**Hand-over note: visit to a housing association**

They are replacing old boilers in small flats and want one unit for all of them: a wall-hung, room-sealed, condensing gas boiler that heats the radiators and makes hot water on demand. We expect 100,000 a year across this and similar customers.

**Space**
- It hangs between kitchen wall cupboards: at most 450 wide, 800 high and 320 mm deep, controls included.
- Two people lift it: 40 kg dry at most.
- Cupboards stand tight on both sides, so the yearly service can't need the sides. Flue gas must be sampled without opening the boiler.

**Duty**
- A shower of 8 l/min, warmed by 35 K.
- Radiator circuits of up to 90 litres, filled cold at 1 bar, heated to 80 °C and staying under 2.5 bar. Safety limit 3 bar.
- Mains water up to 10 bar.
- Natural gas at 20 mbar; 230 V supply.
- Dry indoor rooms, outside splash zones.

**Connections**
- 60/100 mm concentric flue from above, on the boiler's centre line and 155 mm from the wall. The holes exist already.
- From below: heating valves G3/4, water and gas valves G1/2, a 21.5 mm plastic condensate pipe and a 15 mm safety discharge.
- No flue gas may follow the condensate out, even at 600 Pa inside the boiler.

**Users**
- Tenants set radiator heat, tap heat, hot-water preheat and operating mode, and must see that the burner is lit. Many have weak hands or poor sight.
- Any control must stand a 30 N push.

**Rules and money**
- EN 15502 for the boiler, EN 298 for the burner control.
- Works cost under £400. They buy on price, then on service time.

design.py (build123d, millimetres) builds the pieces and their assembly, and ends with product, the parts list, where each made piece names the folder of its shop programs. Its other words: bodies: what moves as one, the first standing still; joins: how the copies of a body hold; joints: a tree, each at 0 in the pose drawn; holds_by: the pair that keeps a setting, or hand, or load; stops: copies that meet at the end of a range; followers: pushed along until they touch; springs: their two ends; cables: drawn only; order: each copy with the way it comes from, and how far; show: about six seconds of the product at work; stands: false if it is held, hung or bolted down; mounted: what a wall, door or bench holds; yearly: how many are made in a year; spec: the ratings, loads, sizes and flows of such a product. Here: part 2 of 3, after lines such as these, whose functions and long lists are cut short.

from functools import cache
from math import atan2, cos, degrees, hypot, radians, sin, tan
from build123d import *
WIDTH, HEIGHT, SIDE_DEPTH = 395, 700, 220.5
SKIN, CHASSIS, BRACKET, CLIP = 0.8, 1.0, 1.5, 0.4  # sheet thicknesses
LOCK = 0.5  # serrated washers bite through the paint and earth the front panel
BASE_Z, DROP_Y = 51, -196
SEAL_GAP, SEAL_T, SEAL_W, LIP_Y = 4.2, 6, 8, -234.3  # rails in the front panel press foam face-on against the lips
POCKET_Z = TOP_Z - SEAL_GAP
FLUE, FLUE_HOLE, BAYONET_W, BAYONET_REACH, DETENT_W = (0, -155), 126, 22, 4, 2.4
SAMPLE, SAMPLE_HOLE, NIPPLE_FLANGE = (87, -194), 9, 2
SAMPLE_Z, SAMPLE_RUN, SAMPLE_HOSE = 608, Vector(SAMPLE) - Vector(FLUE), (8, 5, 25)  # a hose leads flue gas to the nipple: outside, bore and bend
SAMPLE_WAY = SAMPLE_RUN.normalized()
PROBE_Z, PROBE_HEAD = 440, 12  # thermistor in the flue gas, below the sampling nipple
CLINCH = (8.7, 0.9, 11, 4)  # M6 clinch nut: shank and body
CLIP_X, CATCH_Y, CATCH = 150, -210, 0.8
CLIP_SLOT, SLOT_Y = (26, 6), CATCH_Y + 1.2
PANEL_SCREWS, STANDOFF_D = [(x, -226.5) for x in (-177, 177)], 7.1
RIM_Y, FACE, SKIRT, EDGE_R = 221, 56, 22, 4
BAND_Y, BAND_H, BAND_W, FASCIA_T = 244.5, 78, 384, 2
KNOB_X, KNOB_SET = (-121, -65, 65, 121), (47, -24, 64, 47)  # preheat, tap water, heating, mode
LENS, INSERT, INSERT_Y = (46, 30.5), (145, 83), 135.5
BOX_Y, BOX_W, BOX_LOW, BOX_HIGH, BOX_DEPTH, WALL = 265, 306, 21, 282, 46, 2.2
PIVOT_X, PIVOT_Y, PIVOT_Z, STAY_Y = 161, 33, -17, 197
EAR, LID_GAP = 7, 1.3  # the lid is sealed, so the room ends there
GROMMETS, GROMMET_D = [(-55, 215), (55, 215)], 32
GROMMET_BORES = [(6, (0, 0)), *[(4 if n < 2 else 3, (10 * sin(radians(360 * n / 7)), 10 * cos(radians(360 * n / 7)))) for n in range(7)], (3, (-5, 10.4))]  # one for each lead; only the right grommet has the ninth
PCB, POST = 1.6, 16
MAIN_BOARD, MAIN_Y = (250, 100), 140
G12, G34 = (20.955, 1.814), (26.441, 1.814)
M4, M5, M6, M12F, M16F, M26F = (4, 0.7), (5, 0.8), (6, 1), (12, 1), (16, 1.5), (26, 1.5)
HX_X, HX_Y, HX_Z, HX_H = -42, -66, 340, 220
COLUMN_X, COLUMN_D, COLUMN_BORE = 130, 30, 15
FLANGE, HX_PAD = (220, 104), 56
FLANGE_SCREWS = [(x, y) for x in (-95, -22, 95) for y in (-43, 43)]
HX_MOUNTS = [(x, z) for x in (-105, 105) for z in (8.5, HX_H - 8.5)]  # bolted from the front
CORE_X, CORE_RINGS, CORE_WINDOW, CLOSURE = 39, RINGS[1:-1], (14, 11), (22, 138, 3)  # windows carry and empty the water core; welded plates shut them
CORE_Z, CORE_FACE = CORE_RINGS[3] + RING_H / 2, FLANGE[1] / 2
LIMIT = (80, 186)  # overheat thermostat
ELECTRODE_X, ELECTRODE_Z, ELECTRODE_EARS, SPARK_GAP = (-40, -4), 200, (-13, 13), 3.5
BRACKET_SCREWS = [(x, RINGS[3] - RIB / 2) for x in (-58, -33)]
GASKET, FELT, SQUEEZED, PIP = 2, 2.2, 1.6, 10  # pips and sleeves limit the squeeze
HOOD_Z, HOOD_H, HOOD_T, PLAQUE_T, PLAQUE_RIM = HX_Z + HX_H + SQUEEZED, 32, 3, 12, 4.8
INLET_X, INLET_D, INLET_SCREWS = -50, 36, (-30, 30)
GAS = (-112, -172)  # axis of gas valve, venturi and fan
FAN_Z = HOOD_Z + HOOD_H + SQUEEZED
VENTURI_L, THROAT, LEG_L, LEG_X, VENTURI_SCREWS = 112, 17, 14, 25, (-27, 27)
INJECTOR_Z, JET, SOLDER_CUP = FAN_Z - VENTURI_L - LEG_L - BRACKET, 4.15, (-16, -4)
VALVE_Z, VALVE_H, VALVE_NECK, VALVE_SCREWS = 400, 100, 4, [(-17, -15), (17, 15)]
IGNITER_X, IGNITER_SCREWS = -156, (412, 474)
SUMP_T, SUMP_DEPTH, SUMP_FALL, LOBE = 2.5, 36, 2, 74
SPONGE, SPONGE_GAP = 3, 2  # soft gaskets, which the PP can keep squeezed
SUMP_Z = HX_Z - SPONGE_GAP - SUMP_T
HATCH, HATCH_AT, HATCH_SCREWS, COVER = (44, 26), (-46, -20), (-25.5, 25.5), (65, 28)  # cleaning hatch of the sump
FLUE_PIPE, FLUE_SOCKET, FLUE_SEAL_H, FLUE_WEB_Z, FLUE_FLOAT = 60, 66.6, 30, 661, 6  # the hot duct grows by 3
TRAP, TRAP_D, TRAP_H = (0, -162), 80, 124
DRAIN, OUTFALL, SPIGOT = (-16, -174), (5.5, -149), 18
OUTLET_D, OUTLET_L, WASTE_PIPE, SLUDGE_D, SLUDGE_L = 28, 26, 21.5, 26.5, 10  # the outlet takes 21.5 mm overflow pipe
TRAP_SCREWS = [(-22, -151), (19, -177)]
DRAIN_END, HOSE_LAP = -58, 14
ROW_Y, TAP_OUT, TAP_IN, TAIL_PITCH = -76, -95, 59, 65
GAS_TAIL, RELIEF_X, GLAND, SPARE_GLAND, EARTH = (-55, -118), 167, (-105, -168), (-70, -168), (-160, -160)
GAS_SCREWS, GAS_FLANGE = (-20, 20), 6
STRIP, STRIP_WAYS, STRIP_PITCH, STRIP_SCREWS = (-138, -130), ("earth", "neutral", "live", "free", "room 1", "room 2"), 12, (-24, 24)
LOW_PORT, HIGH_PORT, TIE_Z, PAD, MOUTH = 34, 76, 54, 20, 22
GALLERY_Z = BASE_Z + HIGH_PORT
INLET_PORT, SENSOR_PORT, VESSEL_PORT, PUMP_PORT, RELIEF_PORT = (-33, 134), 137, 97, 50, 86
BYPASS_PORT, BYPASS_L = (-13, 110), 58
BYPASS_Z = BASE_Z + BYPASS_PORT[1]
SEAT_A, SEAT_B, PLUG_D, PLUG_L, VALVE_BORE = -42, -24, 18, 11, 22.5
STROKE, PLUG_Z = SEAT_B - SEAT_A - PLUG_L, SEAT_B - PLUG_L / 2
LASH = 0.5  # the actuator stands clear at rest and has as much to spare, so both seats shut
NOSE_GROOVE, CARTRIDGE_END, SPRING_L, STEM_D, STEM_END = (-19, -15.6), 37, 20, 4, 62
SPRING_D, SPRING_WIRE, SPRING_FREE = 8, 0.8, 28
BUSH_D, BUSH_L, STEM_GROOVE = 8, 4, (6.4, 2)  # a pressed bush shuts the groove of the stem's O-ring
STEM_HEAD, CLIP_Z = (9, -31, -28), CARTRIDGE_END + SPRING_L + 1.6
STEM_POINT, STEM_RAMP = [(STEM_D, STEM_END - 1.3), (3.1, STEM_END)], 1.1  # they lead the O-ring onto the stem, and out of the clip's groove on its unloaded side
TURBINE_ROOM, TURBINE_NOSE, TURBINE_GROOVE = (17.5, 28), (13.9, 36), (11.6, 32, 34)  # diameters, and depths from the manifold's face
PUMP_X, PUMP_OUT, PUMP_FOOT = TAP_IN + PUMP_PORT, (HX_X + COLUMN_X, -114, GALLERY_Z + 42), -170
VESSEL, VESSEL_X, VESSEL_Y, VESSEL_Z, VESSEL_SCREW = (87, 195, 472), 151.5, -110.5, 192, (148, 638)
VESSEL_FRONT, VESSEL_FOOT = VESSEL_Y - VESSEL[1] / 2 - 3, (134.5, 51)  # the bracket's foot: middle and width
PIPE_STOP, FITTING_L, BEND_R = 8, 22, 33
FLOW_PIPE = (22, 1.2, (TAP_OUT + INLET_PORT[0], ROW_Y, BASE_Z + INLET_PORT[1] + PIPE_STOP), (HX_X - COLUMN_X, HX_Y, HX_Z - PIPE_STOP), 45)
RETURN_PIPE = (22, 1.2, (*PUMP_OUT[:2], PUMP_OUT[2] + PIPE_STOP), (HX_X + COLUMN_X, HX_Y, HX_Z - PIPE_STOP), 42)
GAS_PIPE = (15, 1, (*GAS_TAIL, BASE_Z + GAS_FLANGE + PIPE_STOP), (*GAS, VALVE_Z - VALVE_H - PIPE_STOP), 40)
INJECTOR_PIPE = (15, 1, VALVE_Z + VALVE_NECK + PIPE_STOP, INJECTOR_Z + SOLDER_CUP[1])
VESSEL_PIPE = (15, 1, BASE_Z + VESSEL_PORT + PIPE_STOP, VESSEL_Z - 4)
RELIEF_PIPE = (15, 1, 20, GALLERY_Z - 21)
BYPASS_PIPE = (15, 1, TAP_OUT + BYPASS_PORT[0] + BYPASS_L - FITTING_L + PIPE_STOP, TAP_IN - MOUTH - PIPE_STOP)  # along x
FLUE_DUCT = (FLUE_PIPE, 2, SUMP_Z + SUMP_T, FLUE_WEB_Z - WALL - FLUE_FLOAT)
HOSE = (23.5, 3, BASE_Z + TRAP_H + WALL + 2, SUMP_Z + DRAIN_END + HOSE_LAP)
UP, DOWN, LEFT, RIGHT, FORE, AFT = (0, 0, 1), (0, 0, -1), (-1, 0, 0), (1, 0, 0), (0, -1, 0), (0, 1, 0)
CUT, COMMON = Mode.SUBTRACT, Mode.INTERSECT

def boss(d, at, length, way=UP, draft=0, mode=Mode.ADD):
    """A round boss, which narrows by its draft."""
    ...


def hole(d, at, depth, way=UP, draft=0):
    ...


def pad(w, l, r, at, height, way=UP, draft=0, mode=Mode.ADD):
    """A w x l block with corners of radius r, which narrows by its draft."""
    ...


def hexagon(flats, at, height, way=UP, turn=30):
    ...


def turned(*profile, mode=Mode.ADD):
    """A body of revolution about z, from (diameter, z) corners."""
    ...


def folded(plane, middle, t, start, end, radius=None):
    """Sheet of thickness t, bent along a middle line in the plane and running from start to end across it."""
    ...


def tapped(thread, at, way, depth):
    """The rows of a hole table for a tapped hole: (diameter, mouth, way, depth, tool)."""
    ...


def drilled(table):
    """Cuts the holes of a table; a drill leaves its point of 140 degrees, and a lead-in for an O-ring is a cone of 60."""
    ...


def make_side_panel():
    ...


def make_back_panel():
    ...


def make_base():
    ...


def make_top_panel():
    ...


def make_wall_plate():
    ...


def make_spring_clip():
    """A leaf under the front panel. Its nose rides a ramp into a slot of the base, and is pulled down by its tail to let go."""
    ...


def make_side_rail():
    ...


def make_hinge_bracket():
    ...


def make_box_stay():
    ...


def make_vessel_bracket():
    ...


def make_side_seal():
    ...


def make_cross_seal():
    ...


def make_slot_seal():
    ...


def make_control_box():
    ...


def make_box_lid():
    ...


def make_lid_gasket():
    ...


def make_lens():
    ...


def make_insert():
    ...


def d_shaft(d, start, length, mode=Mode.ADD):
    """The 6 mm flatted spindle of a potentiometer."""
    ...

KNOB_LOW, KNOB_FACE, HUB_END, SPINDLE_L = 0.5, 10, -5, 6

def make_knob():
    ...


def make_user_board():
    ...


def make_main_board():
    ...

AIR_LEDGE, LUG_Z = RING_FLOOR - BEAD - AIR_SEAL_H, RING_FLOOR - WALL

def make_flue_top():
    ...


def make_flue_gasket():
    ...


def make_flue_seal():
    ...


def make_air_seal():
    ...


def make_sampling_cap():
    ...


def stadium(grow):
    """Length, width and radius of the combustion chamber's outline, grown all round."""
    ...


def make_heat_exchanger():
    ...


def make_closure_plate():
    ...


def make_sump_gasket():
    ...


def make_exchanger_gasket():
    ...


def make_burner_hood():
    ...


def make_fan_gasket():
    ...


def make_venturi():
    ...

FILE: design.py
def make_injector_plate():
    with BuildPart() as p:
        pad(2 * LEG_X + 16, 24, 6, (0, 0, 0), BRACKET)
        for d, x in ((12.4, 0), (4.5, -LEG_X), (4.5, LEG_X)):
            hole(d, (x, 0, 0), BRACKET)
    return p.part

INJECTOR_OUTSIDE = [(7, 32), (8, 31.5), (8, 10), (10.4, 10), (12, 9.2), (12, 1.8), (10.6, 1.8), (10.6, 0), (19, 0), (19, SOLDER_CUP[0])]
INJECTOR_HOLES = [(15.1, (0, 0, SOLDER_CUP[0]), UP, SOLDER_CUP[1] - SOLDER_CUP[0], "flat"), (6, (0, 0, SOLDER_CUP[0]), UP, 40, "drill"), (JET, (0, 0, 32), DOWN, 10, "drill")]


def make_injector():
    with BuildPart() as p:
        turned((0, 32), *INJECTOR_OUTSIDE, (0, SOLDER_CUP[0]))
        drilled(INJECTOR_HOLES)
    return p.part


def make_valve_bracket():
    y, z = HX_Y - HX_PAD - BRACKET / 2, VALVE_Z + BRACKET / 2
    with BuildPart() as p:
        folded(Plane.YZ, [(y, VALVE_Z + 30), (y, z), (GAS[1] - 23, z)], BRACKET, GAS[0] - 24, GAS[0] + 24)
        pad(105, 28, 3, (GAS[0] - 5, y + BRACKET / 2, VALVE_Z + 18), BRACKET, FORE)
        pad(27, 80, 3, (IGNITER_X, y + BRACKET / 2, VALVE_Z + 44), BRACKET, FORE)
        for d, (x, along) in ((31, (0, 0)), *[(4.5, at) for at in VALVE_SCREWS]):
            hole(d, (GAS[0] + x, GAS[1] + along, VALVE_Z), BRACKET)
        for d, x, up in (*[(5.5, HX_X + x, HX_Z + up) for x, up in BRACKET_SCREWS], *[(3.3, IGNITER_X, up) for up in IGNITER_SCREWS]):
            hole(d, (x, y + BRACKET / 2, up), BRACKET, FORE)
    return p.part


DUCT = (FLUE[0] - HX_X, FLUE[1] - HX_Y)  # in the sump
SUMP_DRAIN = (DRAIN[0] - HX_X, DRAIN[1] - HX_Y)


def sump_hull(inset):
    """The tray under the exchanger and the flue; its floor falls to the drain at the front."""
    with BuildPart() as p:
        with BuildSketch() as plan:
            SlotOverall(*stadium(3.5 - inset)[:2])
            with Locations(DUCT):
                Circle(LOBE / 2 + SUMP_T - inset)
                Rectangle(LOBE + 2 * SUMP_T - 2 * inset, -DUCT[1], align=(Align.CENTER, Align.MIN))
            fillet(plan.vertices().filter_by(lambda v: -32 < v.Y < -20 and abs(abs(v.X - DUCT[0]) - LOBE / 2 - SUMP_T + inset) < 0.01), 6 + inset)
        extrude(-plan.face(), SUMP_DEPTH + 10, taper=2)
        split(bisect_by=Plane((0, 0, inset - SUMP_DEPTH), z_dir=(0, -sin(radians(SUMP_FALL)), cos(radians(SUMP_FALL)))))
        fillet(p.faces().sort_by(Axis.Z)[0].edges(), 4 - inset)
    return p.part


def sump_flange():
    with BuildSketch() as s:
        RectangleRounded(*FLANGE, 6)
        with Locations(DUCT):
            Circle(LOBE / 2 + 7)
            Rectangle(LOBE + 14, -DUCT[1], align=(Align.CENTER, Align.MIN))
        with Locations(*FLANGE_SCREWS):
            Circle(3.8, mode=CUT)
    return s.sketch


def in_hatch(x=0, out=0):
    return DUCT[0] + x, DUCT[1] + HATCH_AT[0] - out, HATCH_AT[1]


def make_sump():
    with BuildPart() as p:
        add(sump_hull(0))
        extrude(sump_flange(), -SUMP_T)
        boss(SPIGOT + 0.3, (*SUMP_DRAIN, -SUMP_DEPTH), -DRAIN_END - SUMP_DEPTH, DOWN, 0.6)
        pad(*HATCH, HATCH[1] / 2, in_hatch(), 20, AFT, -0.6)
        for x in HATCH_SCREWS:
            boss(7.6, in_hatch(x), 22, AFT, -0.6)
            hole(2.8, in_hatch(x), 16.5, AFT, 0.5)
        pad(HATCH[0] - 2 * SUMP_T, HATCH[1] - 2 * SUMP_T, HATCH[1] / 2, in_hatch(), 20, AFT, 0.6, CUT)
        add(sump_hull(SUMP_T), mode=CUT)
        for s in (-1, 1):  # ribs carry the lid under the gasket
            pad(2.2, 22, 1.1, (DUCT[0] + s * 13, -40, -SUMP_DEPTH), SUMP_DEPTH, draft=0.6)
        hole(SPIGOT - 4, (*SUMP_DRAIN, -SUMP_DEPTH), 30, DOWN, 0.6)
    return p.part


def make_sump_cover():
    with BuildPart() as p:
        pad(*COVER, 9, (0, 0, 0), SUMP_T + 6, draft=1)
        pad(COVER[0] - 4.2, COVER[1] - 4.2, 7, (0, 0, SUMP_T + 6), 6, DOWN, 1, CUT)
        for x in HATCH_SCREWS:
            boss(7, (x, 0, 0), SPONGE_GAP, DOWN, 1)  # limits the squeeze
            hole(3.9, (x, 0, -SPONGE_GAP), SPONGE_GAP + SUMP_T, draft=0.6)
    return p.part


def make_cover_gasket():
    with BuildPart() as p:
        pad(*COVER, 9, (0, 0, 0), SPONGE)
        pad(HATCH[0] - 2 * SUMP_T - 1, HATCH[1] - 2 * SUMP_T, HATCH[1] / 2, (0, 0, 0), SPONGE, mode=CUT)
        for x in HATCH_SCREWS:
            hole(7.2, (x, 0, 0), SPONGE)
    return p.part


def make_sump_lid():
    with BuildPart() as p:
        extrude(sump_flange(), SUMP_T)
        boss(FLUE_SOCKET + 5, (*DUCT, SUMP_T), FLUE_SEAL_H, draft=0.6)
        hole(FLUE_SOCKET + 0.6, (*DUCT, SUMP_T + FLUE_SEAL_H), FLUE_SEAL_H, DOWN, 0.6)
        hole(FLUE_PIPE - 4, (*DUCT, 0), SUMP_T)
        pad(*stadium(0), (0, 0, 0), SUMP_T, mode=CUT)
    return p.part


def in_trap(at, z):
    return at[0] - TRAP[0], at[1] - TRAP[1], z


WEIR, BELL_EDGE, DIP_END = 110, 88, 10  # the water seal is BELL_EDGE - DIP_END
# The siphon is narrow, so a trickle primes it. The overflow vents the trap into the drain: if that blocks, the water backs up into the sump and puts the flame out
SIPHON, OVERFLOW, RISER_WAIST = (OUTFALL[0] + 8, OUTFALL[1]), (OUTFALL[0] - 8, OUTFALL[1]), 62
RISERS = [(SIPHON, WEIR), (OVERFLOW, TRAP_H - 3)]
SLUDGE_THREAD = tapped(G12, in_trap(DRAIN, -SLUDGE_L), UP, SLUDGE_L + WALL + 4)  # tapped in place of an unscrewing core


def trap_hull(inset):
    with BuildPart() as p:
        boss(TRAP_D - 2 * inset, (0, 0, TRAP_H), TRAP_H - inset, DOWN, 1)
        fillet(p.faces().sort_by(Axis.Z)[0].edges(), 3.5 - inset)
    return p.part


def make_trap():
    with BuildPart() as p:
        add(trap_hull(0))
        boss(TRAP_D + 6, (0, 0, TRAP_H), WALL, DOWN, 1)
        add(trap_hull(WALL), mode=CUT)
        boss(OUTLET_D + 4.8, in_trap(OUTFALL, 0), OUTLET_L, DOWN, 0.6)
        hole(OUTLET_D + 0.3, in_trap(OUTFALL, -OUTLET_L), OUTLET_L, draft=0.6)
        for at, top in RISERS:
            boss(12, in_trap(at, WALL), top - WALL, draft=0.55)
            hole(7, in_trap(at, 0), RISER_WAIST, draft=0.55)
            hole(5.8, in_trap(at, RISER_WAIST), top - RISER_WAIST, draft=-0.55)
        boss(SLUDGE_D, in_trap(DRAIN, 0), SLUDGE_L, DOWN, 0.6)
        drilled(SLUDGE_THREAD)
        for at in TRAP_SCREWS:
            boss(8.6, in_trap(at, WALL), 12.5, draft=1)
            hole(3.3, in_trap(at, 0), 12.8, draft=0.5)
    return p.part


def make_trap_lid():
    with BuildPart() as p:
        boss(TRAP_D + 6, (0, 0, 0), WALL, draft=1)
        boss(TRAP_D - 2 * WALL - 0.3, (0, 0, 0), 3, DOWN, 2)  # tongue that centres it for welding
        hole(TRAP_D - 2 * WALL - 3.3, (0, 0, -3), 3, draft=2)
        boss(SPIGOT + 0.3, in_trap(DRAIN, WALL), HOSE_LAP + 2, draft=0.6)
        boss(SPIGOT + 0.4, in_trap(DRAIN, 0), TRAP_H - DIP_END, DOWN, 0.6)
        hole(SPIGOT - 3.6, in_trap(DRAIN, WALL + HOSE_LAP + 2), TRAP_H + 20, DOWN, 0.55)
        boss(18.6, in_trap(SIPHON, 0), TRAP_H - BELL_EDGE, DOWN, 0.6)  # siphon bell, whose roof is 2 over the weir
        hole(14.2, in_trap(SIPHON, BELL_EDGE - TRAP_H), WEIR + 2 - BELL_EDGE, draft=0.6)
        hole(14.2, in_trap(SIPHON, WALL), TRAP_H - WEIR - 2, DOWN, 1)
    return p.part


OUTLET_LIPS, OUTLET_SEAL_L = (5, 12), 21


def make_outlet_seal():
    d, bore = OUTLET_D + 1, WASTE_PIPE + 1.5
    lips = [corner for z in OUTLET_LIPS for corner in ((bore, z - 2.5), (WASTE_PIPE - 1.5, z - 0.5), (WASTE_PIPE - 1.5, z + 0.5), (bore, z + 2.5))]
    with BuildPart() as p:
        turned((bore, -2), *lips, (bore, OUTLET_SEAL_L - 2), (WASTE_PIPE - 3.5, OUTLET_SEAL_L - 2), (WASTE_PIPE - 3.5, OUTLET_SEAL_L), (d, OUTLET_SEAL_L), (d, 0), (d + 3.5, 0), (d + 3.5, -2))
    return p.part


@cache
def manifold_forging(s, stock):
    """s is -1 for the flow side and 1 for the return side. The tap-water leg stands on the origin."""
    stubs = [(INLET_PORT[0] + 2.5, 39, INLET_PORT[1] + 3.5)] if s < 0 else [(TAIL_PITCH, 34, VESSEL_PORT + 1.5), (-5, 2 * MOUTH - 3, SENSOR_PORT + 3.5)]
    far = TAIL_PITCH + 17 if s < 0 else RELIEF_PORT + 3.5
    with BuildPart() as p:
        with BuildSketch(Plane.XZ) as plan:
            with Locations((s * (far - MOUTH - 3.5) / 2, HIGH_PORT)):
                Rectangle(far + MOUTH + 3.5, 35)
            with Locations((0, -3.5), (s * TAIL_PITCH, -3.5)):
                Rectangle(34, HIGH_PORT, align=(Align.CENTER, Align.MIN))
            for x, w, top in stubs:
                with Locations((x, HIGH_PORT)):
                    Rectangle(w, top - HIGH_PORT, align=(Align.CENTER, Align.MIN))
            fillet(plan.vertices(), 2.5 if s < 0 else 1.4)
        extrude(amount=16, both=True, taper=4)
        for way in (FORE, AFT):
            pad(30, HIGH_PORT - LOW_PORT + 30, 15, (0, way[1] * 15, (LOW_PORT + HIGH_PORT) / 2), PAD + stock - 15, way, 7)
        if s > 0:
            boss(30, (PUMP_PORT, -15, HIGH_PORT), PAD + stock - 15, FORE, 7)
    return p.part


def plate_seats():
    """Two ports with O-ring seats for the plate exchanger, the screw that draws it on, and the tap water's tail and sensor."""
    return [*[row for z in (LOW_PORT, HIGH_PORT) for row in ((22, (0, PAD, z), FORE, 1.9, "flat"), (14, (0, PAD, z), FORE, PAD, "drill"))],
            (5.5, (0, PAD, TIE_Z), FORE, 2 * PAD + 2, "drill"), *tapped(G12, (0, 0, 0), UP, 11), (14, (0, 0, 0), UP, LOW_PORT, "drill"),
            *tapped(G12, (0, -PAD, LOW_PORT), AFT, 10), (14, (0, -PAD, LOW_PORT), AFT, PAD, "drill")]


FLOW_HOLES = [*plate_seats(), *tapped(G12, (-TAIL_PITCH, 0, 0), UP, 11), (15, (-TAIL_PITCH, 0, 0), UP, HIGH_PORT, "drill"),
              *tapped(G12, (INLET_PORT[0], 0, INLET_PORT[1]), DOWN, 10), (17.5, (INLET_PORT[0], 0, INLET_PORT[1]), DOWN, INLET_PORT[1] - HIGH_PORT, "drill"),
              (30, (BYPASS_PORT[0] + 3, 0, BYPASS_PORT[1]), LEFT, 3, "flat"), *tapped(G12, (BYPASS_PORT[0], 0, BYPASS_PORT[1]), LEFT, 10),
              (VALVE_BORE, (MOUTH, 0, HIGH_PORT), LEFT, MOUTH - SEAT_A, "flat"), (15, (MOUTH, 0, HIGH_PORT), LEFT, MOUTH + TAIL_PITCH + 5, "drill"),
              *[(d, (MOUTH, 0, HIGH_PORT), LEFT, depth, how) for d, depth, how in ((27, 3, "flat"), (28, 0, "lead"), (24.5, MOUTH + 8, "drill"), (24.2, MOUTH + 8, "lead"), (M26F[0], 12, M26F[1]))]]
RETURN_HOLES = [*plate_seats(), *tapped(G12, (TAIL_PITCH, 0, 0), UP, 11), (15, (TAIL_PITCH, 0, 0), UP, HIGH_PORT + 8, "drill"), *tapped(G12, (TAIL_PITCH, 0, VESSEL_PORT), DOWN, 10),
                (32, (TAIL_PITCH, 0, VESSEL_PORT + 2), DOWN, 2, "flat"), *tapped(G12, (RELIEF_PORT, 0, HIGH_PORT), LEFT, 10), (15, (RELIEF_PORT, 0, HIGH_PORT), LEFT, RELIEF_PORT + 6, "drill"),
                *tapped(G12, (0, 0, SENSOR_PORT), DOWN, 10), (14, (0, 0, SENSOR_PORT), DOWN, SENSOR_PORT - HIGH_PORT, "drill"), *tapped(G12, (-MOUTH, 0, BYPASS_PORT[1]), RIGHT, 12),
                *tapped(G12, (PUMP_PORT, -PAD, HIGH_PORT), AFT, 10), (15, (PUMP_PORT, -PAD, HIGH_PORT), AFT, PAD, "drill"),
                *[(d, (0, -PAD, LOW_PORT), AFT, TURBINE_ROOM[1], how) for d, how in ((TURBINE_ROOM[0], "drill"), (16, "lead"))]]
FLOW_FACES = (-100, MOUTH, INLET_PORT[1])  # machined ends: left, right, top
RETURN_FACES = (-MOUTH, RELIEF_PORT, SENSOR_PORT)

def manifold(s, faces, holes):
    left, right, top = faces
    with BuildPart() as p:
        add(manifold_forging(s, 0))
        pad(right - left, 60, 0, ((left + right) / 2, 0, 0), top, mode=COMMON)
        drilled(holes)
    return p.part


def make_flow_manifold():
    return manifold(-1, FLOW_FACES, FLOW_HOLES)


def make_return_manifold():
    return manifold(1, RETURN_FACES, RETURN_HOLES)


CARTRIDGE_HEX = (30, MOUTH, MOUTH + 5)
CARTRIDGE_NOSE = [(21.3, SEAT_B), (22.3, SEAT_B + 0.5), (22.3, 11), (24, 11), (26, 12), (26, MOUTH - 3), (23.8, MOUTH - 3), (23.8, MOUTH)]
CARTRIDGE_TAIL = [(14, CARTRIDGE_END), (16, CARTRIDGE_END - 1), (16, CARTRIDGE_HEX[2] + 3), (13.8, CARTRIDGE_HEX[2] + 3), (13.8, CARTRIDGE_HEX[2])]
CARTRIDGE_GROOVES = [(18.5, *NOSE_GROOVE), (18, -9, 9)]  # O-ring seat, and the waist round the ports

CARTRIDGE_HOLES = [(15, (0, 0, SEAT_B), UP, 8 - SEAT_B, "drill"), (STEM_D + 0.1, (0, 0, CARTRIDGE_END), DOWN, 29, "drill"), (STEM_GROOVE[0], (0, 0, CARTRIDGE_END), DOWN, BUSH_L + STEM_GROOVE[1], "flat")]
CARTRIDGE_PORT = 12


def make_diverter_cartridge():
    flats, low, high = CARTRIDGE_HEX
    with BuildPart() as p:
        turned((0, SEAT_B), *CARTRIDGE_NOSE, *CARTRIDGE_TAIL[::-1], (0, CARTRIDGE_END))
        hexagon(flats, (0, 0, low), high - low, turn=0)
        for d, start, end in CARTRIDGE_GROOVES:
            turned((d, start), (30, start), (30, end), (d, end), mode=CUT)
        drilled(CARTRIDGE_HOLES)
        hole(BUSH_D, (0, 0, CARTRIDGE_END), BUSH_L, DOWN)
        hole(CARTRIDGE_PORT, (0, -15, 0), 30, AFT)
    return p.part


def make_diverter_stem():
    d, low, high = STEM_HEAD
    with BuildPart() as p:
        turned((0, low), (d, low + 1), (d, high), (STEM_D, high), (STEM_D, CLIP_Z - STEM_RAMP), (3.2, CLIP_Z), (3.2, CLIP_Z + 0.65), (STEM_D, CLIP_Z + 0.65), *STEM_POINT, (0, STEM_END))
    return p.part


def make_diverter_plug():
    with BuildPart() as p:
        Cylinder(PLUG_D / 2, PLUG_L)
        fillet(p.edges().filter_by(GeomType.CIRCLE), 0.5)
        add(Pos(Z=-PLUG_Z) * make_diverter_stem(), mode=CUT)
    return p.part


def make_diverter_spring():
    return tube((SPRING_D, SPRING_WIRE, 0, SPRING_L))


def tube(sizes):
    d, wall, low, high = sizes
    with BuildPart() as p:
        boss(d, (0, 0, 0), high - low)
        hole(d - 2 * wall, (0, 0, 0), high - low)
    return p.part


def pipe_runs(pipe):
    """Bend radius, and the straights at each end and in the middle of a pipe with a set."""
    _, _, low, high, angle = pipe
    r, a = BEND_R, radians(angle)
    middle = (hypot(high[0] - low[0], high[1] - low[1]) - 2 * r * (1 - cos(a))) / sin(a)
    return r, (high[2] - low[2] - 2 * r * sin(a) - middle * cos(a)) / 2, middle


def set_pipe(pipe):
    d, wall, low, high, angle = pipe
    r, end, _ = pipe_runs(pipe)
    aside, rise, knee = hypot(high[0] - low[0], high[1] - low[1]), high[2] - low[2], end + r * tan(radians(angle / 2))
    with BuildPart() as p:
        with BuildLine(Plane.XZ):
            FilletPolyline((0, 0), (0, knee), (aside, rise - knee), (aside, rise), radius=r)
        with BuildSketch():
            Circle(d / 2)
            Circle(d / 2 - wall, mode=CUT)
        sweep()
    return p.part


def pipe_place(pipe):
    low, high = pipe[2:4]
    return Location(low, (0, 0, degrees(atan2(high[1] - low[1], high[0] - low[0]))))


def make_flow_pipe():
    return set_pipe(FLOW_PIPE)


def make_return_pipe():
    return set_pipe(RETURN_PIPE)


def make_gas_pipe():
    return set_pipe(GAS_PIPE)


def make_injector_pipe():
    return tube(INJECTOR_PIPE)


def make_vessel_pipe():
    return tube(VESSEL_PIPE)


def make_relief_pipe():
    return tube(RELIEF_PIPE)


def make_bypass_pipe():
    return tube(BYPASS_PIPE)


def make_flue_duct():
    with BuildPart() as p:
        add(tube(FLUE_DUCT))
        for z in (SAMPLE_Z, PROBE_Z):
            hole(SAMPLE_HOLE, (0, 0, z - FLUE_DUCT[2]), FLUE_PIPE, RIGHT)
    return p.part


def make_condensate_hose():
    return tube(HOSE)


# Bought parts
def screw(d, length, head=None):
    """A pan head screw with a cross recess; its head bears on z = 0."""
    head = head or 1.9 * d
    with BuildPart() as p:
        turned((0, -length), (0.75 * d, -length), (d, 0.12 * d - length), (d, 0), (head, 0), (head, 0.35 * d), (0.6 * head, 0.75 * d), (0, 0.75 * d))
        for size in ((d, 0.2 * d), (0.2 * d, d)):
            pad(*size, 0, (0, 0, 0.35 * d), d, mode=CUT)
    return p.part


def cap_screw(d, length, head):
    with BuildPart() as p:
        turned((0, -length), (d, -length), (d, 0), (head, 0), (head, d), (d - 1, d), (d - 1, 0.45 * d), (0, 0.45 * d))
    return p.part


def make_clinch_nut():
    shank, depth, d, height = CLINCH
    with BuildPart() as p:
        turned((6, -depth), (shank, -depth), (shank, 0), (d, 0), (d, height), (6, height))
    return p.part


def nut(d, flats, height):
    with BuildPart() as p:
        hexagon(flats, (0, 0, 0), height)
        hole(d, (0, 0, 0), height)
    return p.part


def ring(bore, d, height):
    return tube((d, (d - bore) / 2, 0, height))


def o_ring(bore, cord):
    return Torus((bore + cord) / 2, cord / 2)


def make_sleeve():
    with BuildPart() as p:
        turned((5.4, -1), (13, -1), (13, 0), (7, 0), (7, 2 * SUMP_T + SPONGE_GAP), (5.4, 2 * SUMP_T + SPONGE_GAP))
    return p.part


def make_hose_clip():
    with BuildPart() as p:
        add(ring(HOSE[0], HOSE[0] + 1.6, 8))
        for s in (-1, 1):
            pad(0.8, 6, 0, (s * 3, -HOSE[0] / 2 - 3, 0), 8)
    return p.part


def make_e_clip():
    with BuildPart() as p:
        add(ring(3.2, 7, 0.6))
        pad(4, 2.7, 0, (2, 0, 0), 0.6, mode=CUT)
    return p.part


def grommet(d, sheet, bores):
    with BuildPart() as p:
        turned((0, 2), (d + 4, 2), (d + 4, 0), (d, 0), (d, -sheet), (d + 2, -sheet), (d - 1, -sheet - 2), (0, -sheet - 2))
        for bore, at in bores:
            hole(bore, (*at, 2), sheet + 4, DOWN)
    return p.part


def hose_nipple(grip):
    """It snaps into a wall, and has a spigot for the hose or the cap at each end."""
    d, spigot_d = SAMPLE_HOLE, SAMPLE_HOSE[1] + 0.3
    with BuildPart() as p:
        turned((3, 10.5), (spigot_d - 1, 10.5), (spigot_d, 9), (spigot_d, NIPPLE_FLANGE), (17, NIPPLE_FLANGE), (17, 0), (d, 0), (d, -grip), (d + 0.5, -grip),
               (spigot_d, -5), (spigot_d, -14.5), (spigot_d - 1, -16), (3, -16))
    return p.part


def make_flue_thermistor():
    """It snaps into the duct as the nipple does, and its probe stands in the gas."""
    d, grip = SAMPLE_HOLE, FLUE_DUCT[1] + 0.45
    with BuildPart() as p:
        turned((0, PROBE_HEAD), (10, PROBE_HEAD), (10, NIPPLE_FLANGE), (17, NIPPLE_FLANGE), (17, 0), (d, 0), (d, -grip), (d + 0.5, -grip), (5, -5), (5, -24), (0, -24))
    return p.part


def make_sample_hose():
    d, bore, r = SAMPLE_HOSE
    start, reach = FLUE_PIPE / 2 + NIPPLE_FLANGE, SAMPLE_RUN.length
    with BuildPart() as p:
        with BuildLine(Plane.XZ):
            FilletPolyline((start, 0), (reach, 0), (reach, POCKET_Z - 5 - SAMPLE_Z), radius=r)
        with BuildSketch(Plane.YZ.offset(start)):
            Circle(d / 2)
            Circle(bore / 2, mode=CUT)
        sweep()
    return p.part


def make_blanking_plug():
    with BuildPart() as p:
        turned((0, -11), (16, -11), (16, 0), (20, 0), (20, 3), (0, 3))
        pad(20, 1.5, 0, (0, 0, 1.5), 2, mode=CUT)
    return p.part


def terminal_x(way):
    return (STRIP_WAYS.index(way) - (len(STRIP_WAYS) - 1) / 2) * STRIP_PITCH


def make_terminal_strip():
    with BuildPart() as p:
        pad(len(STRIP_WAYS) * STRIP_PITCH - 2, 20, 1, (0, 0, 0), 7)
        for way in STRIP_WAYS:
            pad(6, 20, 1, (terminal_x(way), 0, 7), 9)
        for x in STRIP_SCREWS:
            hole(3.4, (x, 0, 0), 7)
    return p.part


def make_gland():
    with BuildPart() as p:
        turned((7, -8), (16, -8), (16, 0), (15.2, 0), (15.2, 5.5), (21.2, 5.5), (21.2, 19), (15.2, 25), (7, 25))
        hexagon(19, (0, 0, 0), 3.5)
        hole(7, (0, 0, 0), 4)
    return p.part


def make_earth_tag():
    with BuildPart() as p:
        add(ring(4.3, 8, 0.8))
        pad(4, 12, 0, (0, -9, 0), 0.8)
        pad(4, 6, 0, (0, -12, 0), 3.5)
    return p.part


def spigot():
    """The G1/2 thread and hexagon of a screwed-in part, whose shoulder is at z = 0. Thread sealant seals and locks it."""
    boss(G12[0], (0, 0, 0), 9, DOWN)
    hexagon(24, (0, 0, 0), 6)


def compression_end(pipe, z=0):
    """The neck, olive and nut of a compression joint whose body stands on z."""
    boss(pipe + 5, (0, 0, z), 9)
    hexagon(pipe + 8, (0, 0, z + 9), FITTING_L - 9)
    hole(pipe, (0, 0, z + PIPE_STOP - 1), FITTING_L)  # the pipe can be set by 1 each way
    hole(min(pipe - 2, 14.5), (0, 0, z + PIPE_STOP), 100, DOWN)


def fitting(pipe):
    with BuildPart() as p:
        spigot()
        compression_end(pipe)
    return p.part


def make_push_connector():
    """The pipe pushes into its O-ring and collet, and needs no spanner."""
    with BuildPart() as p:
        spigot()
        turned((0, 6), (30, 6), (30, FITTING_L - 3), (26, FITTING_L - 3), (26, FITTING_L), (0, FITTING_L))
        hole(22, (0, 0, PIPE_STOP - 1), FITTING_L)
        hole(14.5, (0, 0, -9), FITTING_L)
    return p.part


def make_bypass_valve():
    with BuildPart() as p:
        spigot()
        boss(22, (0, 0, 6), BYPASS_L - FITTING_L - 6)
        compression_end(15, BYPASS_L - FITTING_L)
        boss(18, (0, 0, 12), 3)  # its disc is shut, and the spring behind it is not drawn
    return p.part


def tail(thread):
    """A nipple for a service valve: ISO 228 G3/4 or G1/2."""
    with BuildPart() as p:
        spigot()
        hexagon(thread[0] + 4, (0, 0, 0), 6)
        boss(thread[0], (0, 0, 6), 13)
        hole(14.5, (0, 0, -9), 28)
    return p.part


def make_gas_tail():
    """One piece through the base; two screws in its flange take the torque of the gas cock."""
    with BuildPart() as p:
        pad(52, 28, 14, (0, 0, 0), GAS_FLANGE)
        boss(G12[0], (0, 0, 0), 24, DOWN)  # ISO 228 G1/2 for the gas cock and its washer
        compression_end(15, GAS_FLANGE)
        for x in GAS_SCREWS:
            hole(5, (x, 0, 0), GAS_FLANGE)
    return p.part


def make_sludge_plug():
    with BuildPart() as p:
        spigot()
        boss(28, (0, 0, 0), 2)
    return p.part


def make_limit_thermostat():
    with BuildPart() as p:
        boss(4, (0, 0, 0), 6, DOWN)
        hexagon(16, (0, 0, 0), 3)
        boss(15, (0, 0, 3), 8)
    return p.part


def screwed_in(head, height, probe=0):
    """A sensor or plug with a round head."""
    with BuildPart() as p:
        spigot()
        boss(head, (0, 0, 6), height)
        pad(10, 6, 1, (0, 0, 6 + height), 5)
        if probe:
            boss(5, (0, 0, -9), probe, DOWN)
    return p.part


def make_flow_turbine():
    """Its nose seals past the inlet, so all tap water enters by the windows and passes filter, regulator and rotor."""
    (d, end), (root, near, far) = TURBINE_NOSE, TURBINE_GROOVE
    with BuildPart() as p:
        add(screwed_in(16, 12))
        turned((0, -9), (d, -9), (d, -near), (root, -near), (root, -far), (d, -far), (d, 0.6 - end), (d - 1.2, -end), (9, -end), (9, -14), (0, -14))
        hole(9, (0, -d / 2, -PAD), d, AFT)
    return p.part


def pipe_sensor(pipe):
    """A sensor on a spring clip."""
    with BuildPart() as p:
        add(ring(pipe, pipe + 1.2, 12))
        pad(0.73 * pipe, pipe / 2, 0, (0, pipe / 2, 0), 12, mode=CUT)
        pad(12, 12, 1, (0, -pipe / 2, 6), 16, FORE)
    return p.part


def electrode(earthed):
    with BuildPart() as p:
        reach, off, sleeve = (48, -2.5, 36) if earthed else (60, 0, 28)  # the rods stand further apart than their tips, and the sparking one is sleeved past the chamber's wall
        pad(20, 36, 7, (0, 0, 0), 1.5)
        for d, low, high in ((2.5, -reach, -sleeve), (7, -sleeve, 20), (4, 20, 26)):
            boss(d, (0, off, low), high - low)
        for y in ELECTRODE_EARS:
            hole(4.5, (0, y, 0), 1.5)
        if earthed:
            boss(2.4, (0, 5, 0), 50.4 + SPARK_GAP, DOWN)
            pad(2.4, 9, 0, (0, 0.7, -48 - SPARK_GAP), 2.4, DOWN)
        else:  # cranked up into the flame
            boss(2.4, (0, 0, 1.3 - reach), 9.2, AFT)
            boss(2.5, (0, 9.2, 2.6 - reach), 12, DOWN)
    return p.part


def make_burner_plaque():
    with BuildPart() as p:
        with BuildSketch():
            SlotOverall(*stadium(PLAQUE_RIM)[:2])
            with GridLocations(10, 10, 16, 5):
                Rectangle(5, 5, mode=CUT)
        extrude(amount=PLAQUE_T)
    return p.part


def make_plaque_seal():
    """Felt tape under the plaque's rim, which keeps the flame from the silicone gasket."""
    with BuildPart() as p:
        pad(*stadium(PLAQUE_RIM), (0, 0, 0), FELT, DOWN)
        pad(*stadium(PLAQUE_RIM - 4), (0, 0, 0), FELT, DOWN, mode=CUT)
    return p.part


FAN_OUT = (HX_X + INLET_X - GAS[0], HX_Y - GAS[1])


def make_fan():
    x, y = FAN_OUT
    with BuildPart() as p:
        turned((0, 0), (128, 0), (138, 6), (138, 30), (106, 32), (106, 66), (96, 72), (0, 72))
        pad(44, y + 22, 8, (x, (y + 22) / 2, 2), 28)
        pad(76, 48, 14, (x, y, 0), 5)
        pad(18, 12, 1, (0, -50, 52), 8, FORE)  # plug
        hole(120, (0, 0, 12), 15)
        pad(38, y + 18, 6, (x, (y + 18) / 2, 7), 20, mode=CUT)
        for at in ((0, 0, 0), (x, y, 0)):
            hole(INLET_D, at, 13)
        for across in INLET_SCREWS:
            hole(5.5, (x + across, y, 0), 5)
        for along in VENTURI_SCREWS:
            hole(5, (0, along, 0), 10)
    return p.part


def make_gas_valve():
    with BuildPart() as p:
        pad(50, 46, 5, (0, 0, 0), VALVE_H - 10, DOWN)
        boss(30, (0, 0, VALVE_NECK), VALVE_H + VALVE_NECK, DOWN)
        pad(40, 40, 6, (0, -23, -66), 32, FORE)  # coil
        boss(34, (25, 0, -34), 12, RIGHT)  # ratio regulator
        hole(12, (0, 0, 0), VALVE_H, DOWN)
        for z, way in ((VALVE_NECK, DOWN), (-VALVE_H, UP)):
            hole(G12[0], (0, 0, z), 11, way)
        for at in VALVE_SCREWS:
            hole(4, (*at, 0), 11, DOWN)
    return p.part


def make_spark_generator():
    span = IGNITER_SCREWS[1] - IGNITER_SCREWS[0]
    with BuildPart() as p:
        pad(14, span + 12, 6, (0, span / 2, 0), 2)
        pad(27, span - 14, 3, (0, span / 2, 0), 26)
        boss(8, (0, span - 16, 26), 6)
        for y in (0, span):
            hole(4.5, (0, y, 0), 2)
    return p.part


PLATE_SPAN = TAP_IN - TAP_OUT


def make_plate_exchanger():
    middle = (LOW_PORT + HIGH_PORT) / 2
    with BuildPart() as p:
        pad(PLATE_SPAN + 36, 76, 16, (PLATE_SPAN / 2, 2, middle), 40, AFT)
        for x in (0, PLATE_SPAN):
            pad(30, 72, 15, (x, 0, middle), 2, AFT)
            hole(5, (x, 0, TIE_Z), 13, AFT)
            for z in (LOW_PORT, HIGH_PORT):
                hole(14, (x, 0, z), 30, AFT)
        for z in (LOW_PORT, HIGH_PORT):  # one passage for each side's plates
            pad(PLATE_SPAN + 18, 18, 9, (PLATE_SPAN / 2, 16, z), 22, AFT, mode=CUT)
    return p.part


PUMP_AT = (PUMP_X, ROW_Y - PAD, GALLERY_Z)
PUMP_TOP = tuple(a - b for a, b in zip(PUMP_OUT, PUMP_AT))
PUMP_SOLE = (0, PUMP_FOOT - PUMP_AT[1], -HIGH_PORT)


def make_pump():
    with BuildPart() as p:
        boss(G12[0], (0, 0, 0), 9, AFT)
        hexagon(26, (0, 0, 0), 5, FORE)
        boss(72, (0, -5, 0), 33, FORE)
        pad(84, 84, 22, (0, -38, 0), 10, FORE)
        boss(80, (0, -48, 0), 62, FORE)
        boss(22, (0, -110, 0), 2, FORE)
        pad(56, 52, 5, (36, -78, 0), 26, RIGHT)  # terminal box
        boss(22, (27, -22, 15), 38)  # automatic air vent
        boss(30, PUMP_TOP, 25, DOWN)
        pad(26, 18, 4, PUMP_SOLE, 42)
        hole(14.5, (0, 9, 0), 25, FORE)
        hole(44, (0, -10, 0), 18, FORE)
        hole(15, PUMP_TOP, 46, DOWN)
        hole(G12[0], PUMP_TOP, 11, DOWN)
        hole(5, PUMP_SOLE, 14)
    return p.part


def make_relief_valve():
    x, stop = RELIEF_X - TAP_IN - RELIEF_PORT, RELIEF_PIPE[3] - GALLERY_Z
    with BuildPart() as p:
        boss(G12[0], (0, 0, 0), 9, LEFT)
        hexagon(24, (0, 0, 0), 14, RIGHT)
        boss(25, (x, 0, -22), 42)
        boss(28, (x, 0, 20), 22)
        hexagon(23, (x, 0, -22), 13, DOWN)
        hole(13, (-9, 0, 0), 20, RIGHT)
        hole(15, (x, 0, stop), 14, DOWN)
        hole(13, (x, 0, stop), 12)
    return p.part


VESSEL_BOSS = (VESSEL_SCREW[0] - VESSEL_X, VESSEL_FRONT - VESSEL_Y, VESSEL_SCREW[1] - VESSEL_Z)


def make_vessel():
    x, y = TAP_IN + TAIL_PITCH - VESSEL_X, ROW_Y - VESSEL_Y
    with BuildPart() as p:
        pad(*VESSEL[:2], 0, (0, 0, 0), VESSEL[2])
        fillet(p.edges(), 15)
        hexagon(23, (x, y, -18), 28)
        boss(18, VESSEL_BOSS, 5, AFT)
        boss(8, (0, -VESSEL[1] / 2, 240), 14, FORE)  # charging valve
        hole(6, VESSEL_BOSS, 13, AFT)
        hole(15, (x, y, -18), 14)
        hole(13, (x, y, -18), 50)
    return p.part

def make_actuator():
    with BuildPart() as p:
        low = CARTRIDGE_HEX[2]
        turned((16, low), (24, low), (24, 56), (37, 60), (37, 92), (0, 92), (0, 87), (5, 87), (5, 66), (12, 66), (12, CARTRIDGE_END + 1), (16, CARTRIDGE_END + 1))
        hole(3, (0, 0, CARTRIDGE_END + 5), 12, (0, -1, 0))  # weep hole
    return p.part


def make_actuator_pin():
    with BuildPart() as p:
        boss(4.9, (0, 0, STEM_END + LASH), 24)
    return p.part


def make_pot():
    with BuildPart() as p:
        pad(10, 11, 0.5, (0, 0, 0), 6.5)
        turned((0, 1), (8.1, 1), (8.1, 3.1), (6.1, 3.1), (6.1, 6.5), (0, 6.5), mode=CUT)
    return p.part


def make_pot_spindle():
    with BuildPart() as p:
        turned((0, 1.05), (8, 1.05), (8, 3.05), (6, 3.05), (6, POST + HUB_END), (0, POST + HUB_END))
        d_shaft(6, POST + HUB_END, SPINDLE_L)
    return p.part


def on(at, way=UP):
    """The place of a part that stands on a point with its z axis along way."""
    return Plane(at, x_dir=AFT if way[0] else RIGHT, z_dir=way).location


FRONT, BOX = on((0, -RIM_Y, 0), FORE), on((0, -BOX_Y, 0), FORE)
HX, SUMP, HOOD = Pos(HX_X, HX_Y, HX_Z), Pos(HX_X, HX_Y, SUMP_Z), Pos(HX_X, HX_Y, HOOD_Z)
DIVERTER, TURBINE = on((TAP_OUT, ROW_Y, GALLERY_Z), RIGHT), on((TAP_IN, ROW_Y - PAD, BASE_Z + LOW_PORT), FORE)
SAMPLER = Plane((*FLUE, SAMPLE_Z), x_dir=SAMPLE_WAY).location
KNOBS = [BOX * Pos(x, BAND_Y) * Rot(Z=-turn) for x, turn in zip(KNOB_X, KNOB_SET)]
FLIP, UNDER = Rot(Y=180), BASE_Z - CHASSIS
LID, HATCH_FACE = BOX * Pos(Z=-BOX_DEPTH - LID_GAP), SUMP * on(in_hatch(out=SPONGE_GAP), FORE)
FLUE_LIMIT_Z = FLUE_DUCT[2] + FLUE_SEAL_H + 8

if __name__ == "__main__":
    side, hinge, closure, flue_seal, knob = make_side_panel(), make_hinge_bracket(), make_closure_plate(), make_flue_seal(), make_knob()
    side_rail, spring_clip, side_seal, cross_seal = make_side_rail(), make_spring_clip(), make_side_seal(), make_cross_seal()
    m4, m5, m5_long, m6 = screw(4, 10, 8), screw(5, 12), screw(5, 16), screw(6, 12, 12)
    st_short, st_board, st_lid, st, st_long = screw(2.9, 6.5), screw(2.9, 9.5), screw(3.5, 13), screw(4.2, 9.5), screw(4.2, 13)
    stay, slot_seal, lock_washer = make_box_stay(), make_slot_seal(), ring(4.3, 8, LOCK)
    fitting_22, fitting_15, washer = fitting(22), fitting(15), ring(4.3, 9, 0.8)
    assembly = Compound(children=[
        Pos() * make_back_panel(),  # Back panel-1
        *[Pos(Z=HEIGHT / 2) * turn * side for turn in (Pos(), FLIP)],  # Side panel
        Pos() * make_base(),  # Base-1
        Pos() * make_top_panel(),  # Top panel-1
        *[Pos(Z=PIVOT_Y) * turn * hinge for turn in (Pos(), FLIP)],  # Hinge bracket
        *[Pos(Z=STAY_Y) * turn * stay for turn in (Pos(), FLIP)],  # Box stay
        *[on((*at, SKIN + SEAL_GAP + CHASSIS), DOWN) * ring(4, STANDOFF_D, 5) for at in PANEL_SCREWS],  # Standoff
        *[HX * on((x, HX_PAD + CHASSIS, z), AFT) * make_clinch_nut() for x, z in HX_MOUNTS],  # Clinch nut
        Pos() * make_wall_plate(),  # Wall plate-1
        *[Pos(x, SLOT_Y, z) * slot_seal for z in (SKIN + SEAL_GAP + CHASSIS, POCKET_Z - SKIN - SEAL_T) for x in (-CLIP_X, CLIP_X)],  # Slot seal
        Pos(*EARTH, UNDER) * Solid.make_cylinder(2, 12),  # Earth stud-1
        Pos(*EARTH, BASE_Z) * make_earth_tag(),  # Earth tag-1
        Pos(*EARTH, BASE_Z + 0.8) * lock_washer,  # Lock washer-1
        *[on((*at, 0), DOWN) * lock_washer for at in PANEL_SCREWS],  # Lock washer
        Pos(*EARTH, BASE_Z + 0.8 + LOCK) * nut(4, 7, 3.2),  # Earth nut-1
        on((*GLAND, UNDER), DOWN) * make_gland(),  # Cable gland-1
        on((*SPARE_GLAND, UNDER), DOWN) * make_blanking_plug(),  # Blanking plug-1
        *[Pos(*at, BASE_Z) * nut(16, 24, 8) for at in (GLAND, SPARE_GLAND)],  # Gland nut
        Pos(*STRIP, BASE_Z) * make_terminal_strip(),  # Terminal strip-1
        Pos(TAP_OUT, ROW_Y, BASE_Z) * make_flow_manifold(),  # Flow manifold-1
        Pos(TAP_IN, ROW_Y, BASE_Z) * make_return_manifold(),  # Return manifold-1
        Pos(TAP_OUT, ROW_Y + PAD, BASE_Z) * make_plate_exchanger(),  # Plate exchanger-1
        *[on((x, ROW_Y + PAD - 0.95, BASE_Z + z), AFT) * o_ring(17, 2.5) for x in (TAP_OUT, TAP_IN) for z in (LOW_PORT, HIGH_PORT)],  # Port ring
        *[on((x, ROW_Y - PAD, BASE_Z + TIE_Z), FORE) * cap_screw(5, 50, 8.5) for x in (TAP_OUT, TAP_IN)],  # Cap screw
        DIVERTER * make_diverter_cartridge(),  # Diverter cartridge-1
        DIVERTER * make_diverter_stem(),  # Diverter stem-1
        DIVERTER * Pos(Z=PLUG_Z) * make_diverter_plug(),  # Diverter plug-1
        DIVERTER * Pos(Z=sum(NOSE_GROOVE) / 2) * o_ring(18, 2.5),  # Cartridge ring-1
        DIVERTER * Pos(Z=MOUTH - 1.5) * o_ring(23.5, 2),  # Mouth ring-1
        DIVERTER * Pos(Z=CARTRIDGE_END - BUSH_L - STEM_GROOVE[1] / 2) * o_ring(4, 1.5),  # Stem ring-1
        DIVERTER * Pos(Z=CARTRIDGE_END - BUSH_L) * ring(STEM_D + 0.08, BUSH_D + 0.04, BUSH_L),  # Stem bush-1
        *[DIVERTER * Pos(Z=z) * washer for z in (CARTRIDGE_END, CLIP_Z - 0.8)],  # Washer
        DIVERTER * Pos(Z=CARTRIDGE_END + 0.8) * make_diverter_spring(),  # Diverter spring-1
        DIVERTER * Pos(Z=CLIP_Z) * make_e_clip(),  # Stem clip-1
        DIVERTER * make_actuator(),  # Actuator-1
        DIVERTER * make_actuator_pin(),  # Actuator pin-1
        Pos(PUMP_AT) * make_pump(),  # Pump-1
        Pos(TAP_IN + RELIEF_PORT, ROW_Y, GALLERY_Z) * make_relief_valve(),  # Relief valve-1
        Pos(TAP_IN, ROW_Y, BASE_Z + SENSOR_PORT) * screwed_in(22, 18),  # Pressure sensor-1
        TURBINE * make_flow_turbine(),  # Flow turbine-1
        TURBINE * Pos(Z=-sum(TURBINE_GROOVE[1:]) / 2) * o_ring(11, 1.5),  # Turbine ring-1
        on((TAP_OUT, ROW_Y - PAD, BASE_Z + LOW_PORT), FORE) * screwed_in(12, 4, 12),  # Tap thermistor-1
        on((TAP_OUT + BYPASS_PORT[0], ROW_Y, BYPASS_Z), RIGHT) * make_bypass_valve(),  # Bypass valve-1
        on((BYPASS_PIPE[2], ROW_Y, BYPASS_Z), RIGHT) * make_bypass_pipe(),  # Bypass pipe-1
        *[on((x, ROW_Y, UNDER), DOWN) * tail(G34) for x in (TAP_OUT - TAIL_PITCH, TAP_IN + TAIL_PITCH)],  # Heating tail
        *[on((x, ROW_Y, UNDER), DOWN) * tail(G12) for x in (TAP_OUT, TAP_IN)],  # Water tail
        Pos(*GAS_TAIL, BASE_Z) * make_gas_tail(),  # Gas tail-1
        *[Pos(pipe[2]) * Pos(Z=-PIPE_STOP) * fitting_22 for pipe in (FLOW_PIPE, RETURN_PIPE)],  # Coupling 22
        *[on((*pipe[3][:2], HX_Z), DOWN) * make_push_connector() for pipe in (FLOW_PIPE, RETURN_PIPE)],  # Push connector
        Pos(TAP_IN + TAIL_PITCH, ROW_Y, BASE_Z + VESSEL_PORT) * fitting_15,  # Coupling 15-1
        on((TAP_IN - MOUTH, ROW_Y, BYPASS_Z), LEFT) * fitting_15,  # Coupling 15-2
        on((*GAS, VALVE_Z - VALVE_H), DOWN) * fitting_15,  # Coupling 15-3
        Pos(*GAS, VALVE_Z + VALVE_NECK) * fitting_15,  # Coupling 15-4
        pipe_place(FLOW_PIPE) * make_flow_pipe(),  # Flow pipe-1
        pipe_place(RETURN_PIPE) * make_return_pipe(),  # Return pipe-1
        pipe_place(GAS_PIPE) * make_gas_pipe(),  # Gas pipe-1
        Pos(*GAS, INJECTOR_PIPE[2]) * make_injector_pipe(),  # Injector pipe-1
        Pos(TAP_IN + TAIL_PITCH, ROW_Y, VESSEL_PIPE[2]) * make_vessel_pipe(),  # Vessel pipe-1
        Pos(RELIEF_X, ROW_Y, RELIEF_PIPE[2]) * make_relief_pipe(),  # Relief pipe-1
        Pos(RELIEF_X, ROW_Y, BASE_Z) * grommet(20, CHASSIS, [(15, (0, 0))]),  # Pipe grommet-1
        Pos(*RETURN_PIPE[3][:2], HX_Z - 39) * pipe_sensor(22),  # Return thermistor-1
        Pos(VESSEL_X, VESSEL_Y, VESSEL_Z) * make_vessel(),  # Expansion vessel-1
        Pos() * make_vessel_bracket(),  # Vessel bracket-1
        Pos(*TRAP, BASE_Z) * make_trap(),  # Trap-1
        Pos(*TRAP, BASE_Z + TRAP_H) * make_trap_lid(),  # Trap lid-1
        on((*DRAIN, BASE_Z - SLUDGE_L), DOWN) * make_sludge_plug(),  # Sludge plug-1
        Pos(*OUTFALL, BASE_Z - OUTLET_L) * make_outlet_seal(),  # Outlet seal-1
        Pos(*DRAIN, HOSE[2]) * make_condensate_hose(),  # Condensate hose-1
        *[Pos(*DRAIN, z) * make_hose_clip() for z in (HOSE[2] + 3, HOSE[3] - 11)],  # Hose clip
        HX * make_heat_exchanger(),  # Heat exchanger-1
        *[HX * on((CORE_X, way[1] * CORE_FACE, CORE_Z), way) * closure for way in (FORE, AFT)],  # Closure plate
        HX * Pos(Z=HX_H + (SQUEEZED - GASKET) / 2) * make_exchanger_gasket(),  # Exchanger gasket-1
        HX * Pos(Z=-SPONGE) * make_sump_gasket(),  # Sump gasket-1
        HX * on((LIMIT[0], -HX_PAD, LIMIT[1]), FORE) * make_limit_thermostat(),  # Limit thermostat-1
        SUMP * make_sump(),  # Sump-1
        SUMP * make_sump_lid(),  # Sump lid-1
        HATCH_FACE * make_sump_cover(),  # Sump cover-1
        HATCH_FACE * Pos(Z=-SPONGE) * make_cover_gasket(),  # Cover gasket-1
        *[SUMP * Pos(*at, -SUMP_T) * make_sleeve() for at in FLANGE_SCREWS],  # Sleeve
        HOOD * make_burner_hood(),  # Burner hood-1
        HOOD * make_burner_plaque(),  # Burner plaque-1
        HOOD * make_plaque_seal(),  # Plaque seal-1
        HX * on((ELECTRODE_X[0], -HX_PAD, ELECTRODE_Z), FORE) * electrode(True),  # Ignition electrode-1
        HX * on((ELECTRODE_X[1], -HX_PAD, ELECTRODE_Z), FORE) * electrode(False),  # Detection electrode-1
        HX * Pos(-COLUMN_X, 0, HX_H) * screwed_in(12, 8, 28),  # Flow thermistor-1
        HX * Pos(COLUMN_X, 0, HX_H) * screwed_in(14, 4),  # Bleed valve-1
        Pos() * make_valve_bracket(),  # Valve bracket-1
        Pos(*GAS, VALVE_Z) * make_gas_valve(),  # Gas valve-1
        on((IGNITER_X, HX_Y - HX_PAD - BRACKET, IGNITER_SCREWS[0]), FORE) * make_spark_generator(),  # Spark generator-1
        HOOD * Pos(INLET_X, 0, HOOD_H + (SQUEEZED - GASKET) / 2) * make_fan_gasket(),  # Fan gasket-1
        Pos(*GAS, FAN_Z) * make_fan(),  # Fan-1
        Pos(*GAS, FAN_Z) * make_venturi(),  # Venturi-1
        Pos(*GAS, INJECTOR_Z) * make_injector_plate(),  # Injector plate-1
        Pos(*GAS, INJECTOR_Z) * make_injector(),  # Injector-1
        Pos(*GAS, INJECTOR_Z + BRACKET) * nut(12, 18, 6),  # Injector nut-1
        SAMPLER * Pos(Z=FLUE_DUCT[2] - SAMPLE_Z) * make_flue_duct(),  # Flue duct-1
        Pos(*FLUE) * make_flue_top(),  # Flue top-1
        Pos(*FLUE, POCKET_Z) * make_flue_gasket(),  # Flue gasket-1
        *[on((*FLUE, z), way) * flue_seal for z, way in ((FLUE_DUCT[2], UP), (FLUE_WEB_Z - WALL, DOWN), (FLUE_WEB_Z, UP))],  # Flue seal
        Pos(*FLUE, AIR_LEDGE) * make_air_seal(),  # Air seal-1
        Pos(*FLUE, FLUE_LIMIT_Z) * pipe_sensor(FLUE_PIPE),  # Flue thermostat-1
        SAMPLER * on((FLUE_PIPE / 2, 0, 0), RIGHT) * hose_nipple(FLUE_DUCT[1] + 0.45),  # Flue nipple-1
        SAMPLER * on((FLUE_PIPE / 2, 0, PROBE_Z - SAMPLE_Z), RIGHT) * make_flue_thermistor(),  # Flue thermistor-1
        SAMPLER * make_sample_hose(),  # Sample hose-1
        Pos(*SAMPLE, POCKET_Z) * hose_nipple(SKIN),  # Sampling nipple-1
        Pos(*SAMPLE, POCKET_Z) * make_sampling_cap(),  # Sampling cap-1
        BOX * make_control_box(),  # Control box-1
        LID * make_box_lid(),  # Box lid-1
        LID * make_lid_gasket(),  # Lid gasket-1
        LID * Pos(*GROMMETS[0], -WALL) * FLIP * grommet(GROMMET_D, WALL, GROMMET_BORES[:8]),  # Harness grommet-1
        LID * Pos(*GROMMETS[1], -WALL) * FLIP * grommet(GROMMET_D, WALL, GROMMET_BORES),  # Sensor grommet-1
        BOX * Pos(0, BAND_Y) * make_lens(),  # Lens-1
        BOX * Pos(0, INSERT_Y) * make_insert(),  # Insert-1
        BOX * Pos(0, BAND_Y, -POST - PCB) * make_user_board(),  # User board-1
        BOX * Pos(0, MAIN_Y, -POST) * FLIP * make_main_board(),  # Main board-1
        *[BOX * Pos(x, BAND_Y, -POST) * make_pot() for x in KNOB_X],  # Potentiometer
        *[place * Pos(Z=-POST) * make_pot_spindle() for place in KNOBS],  # Pot spindle
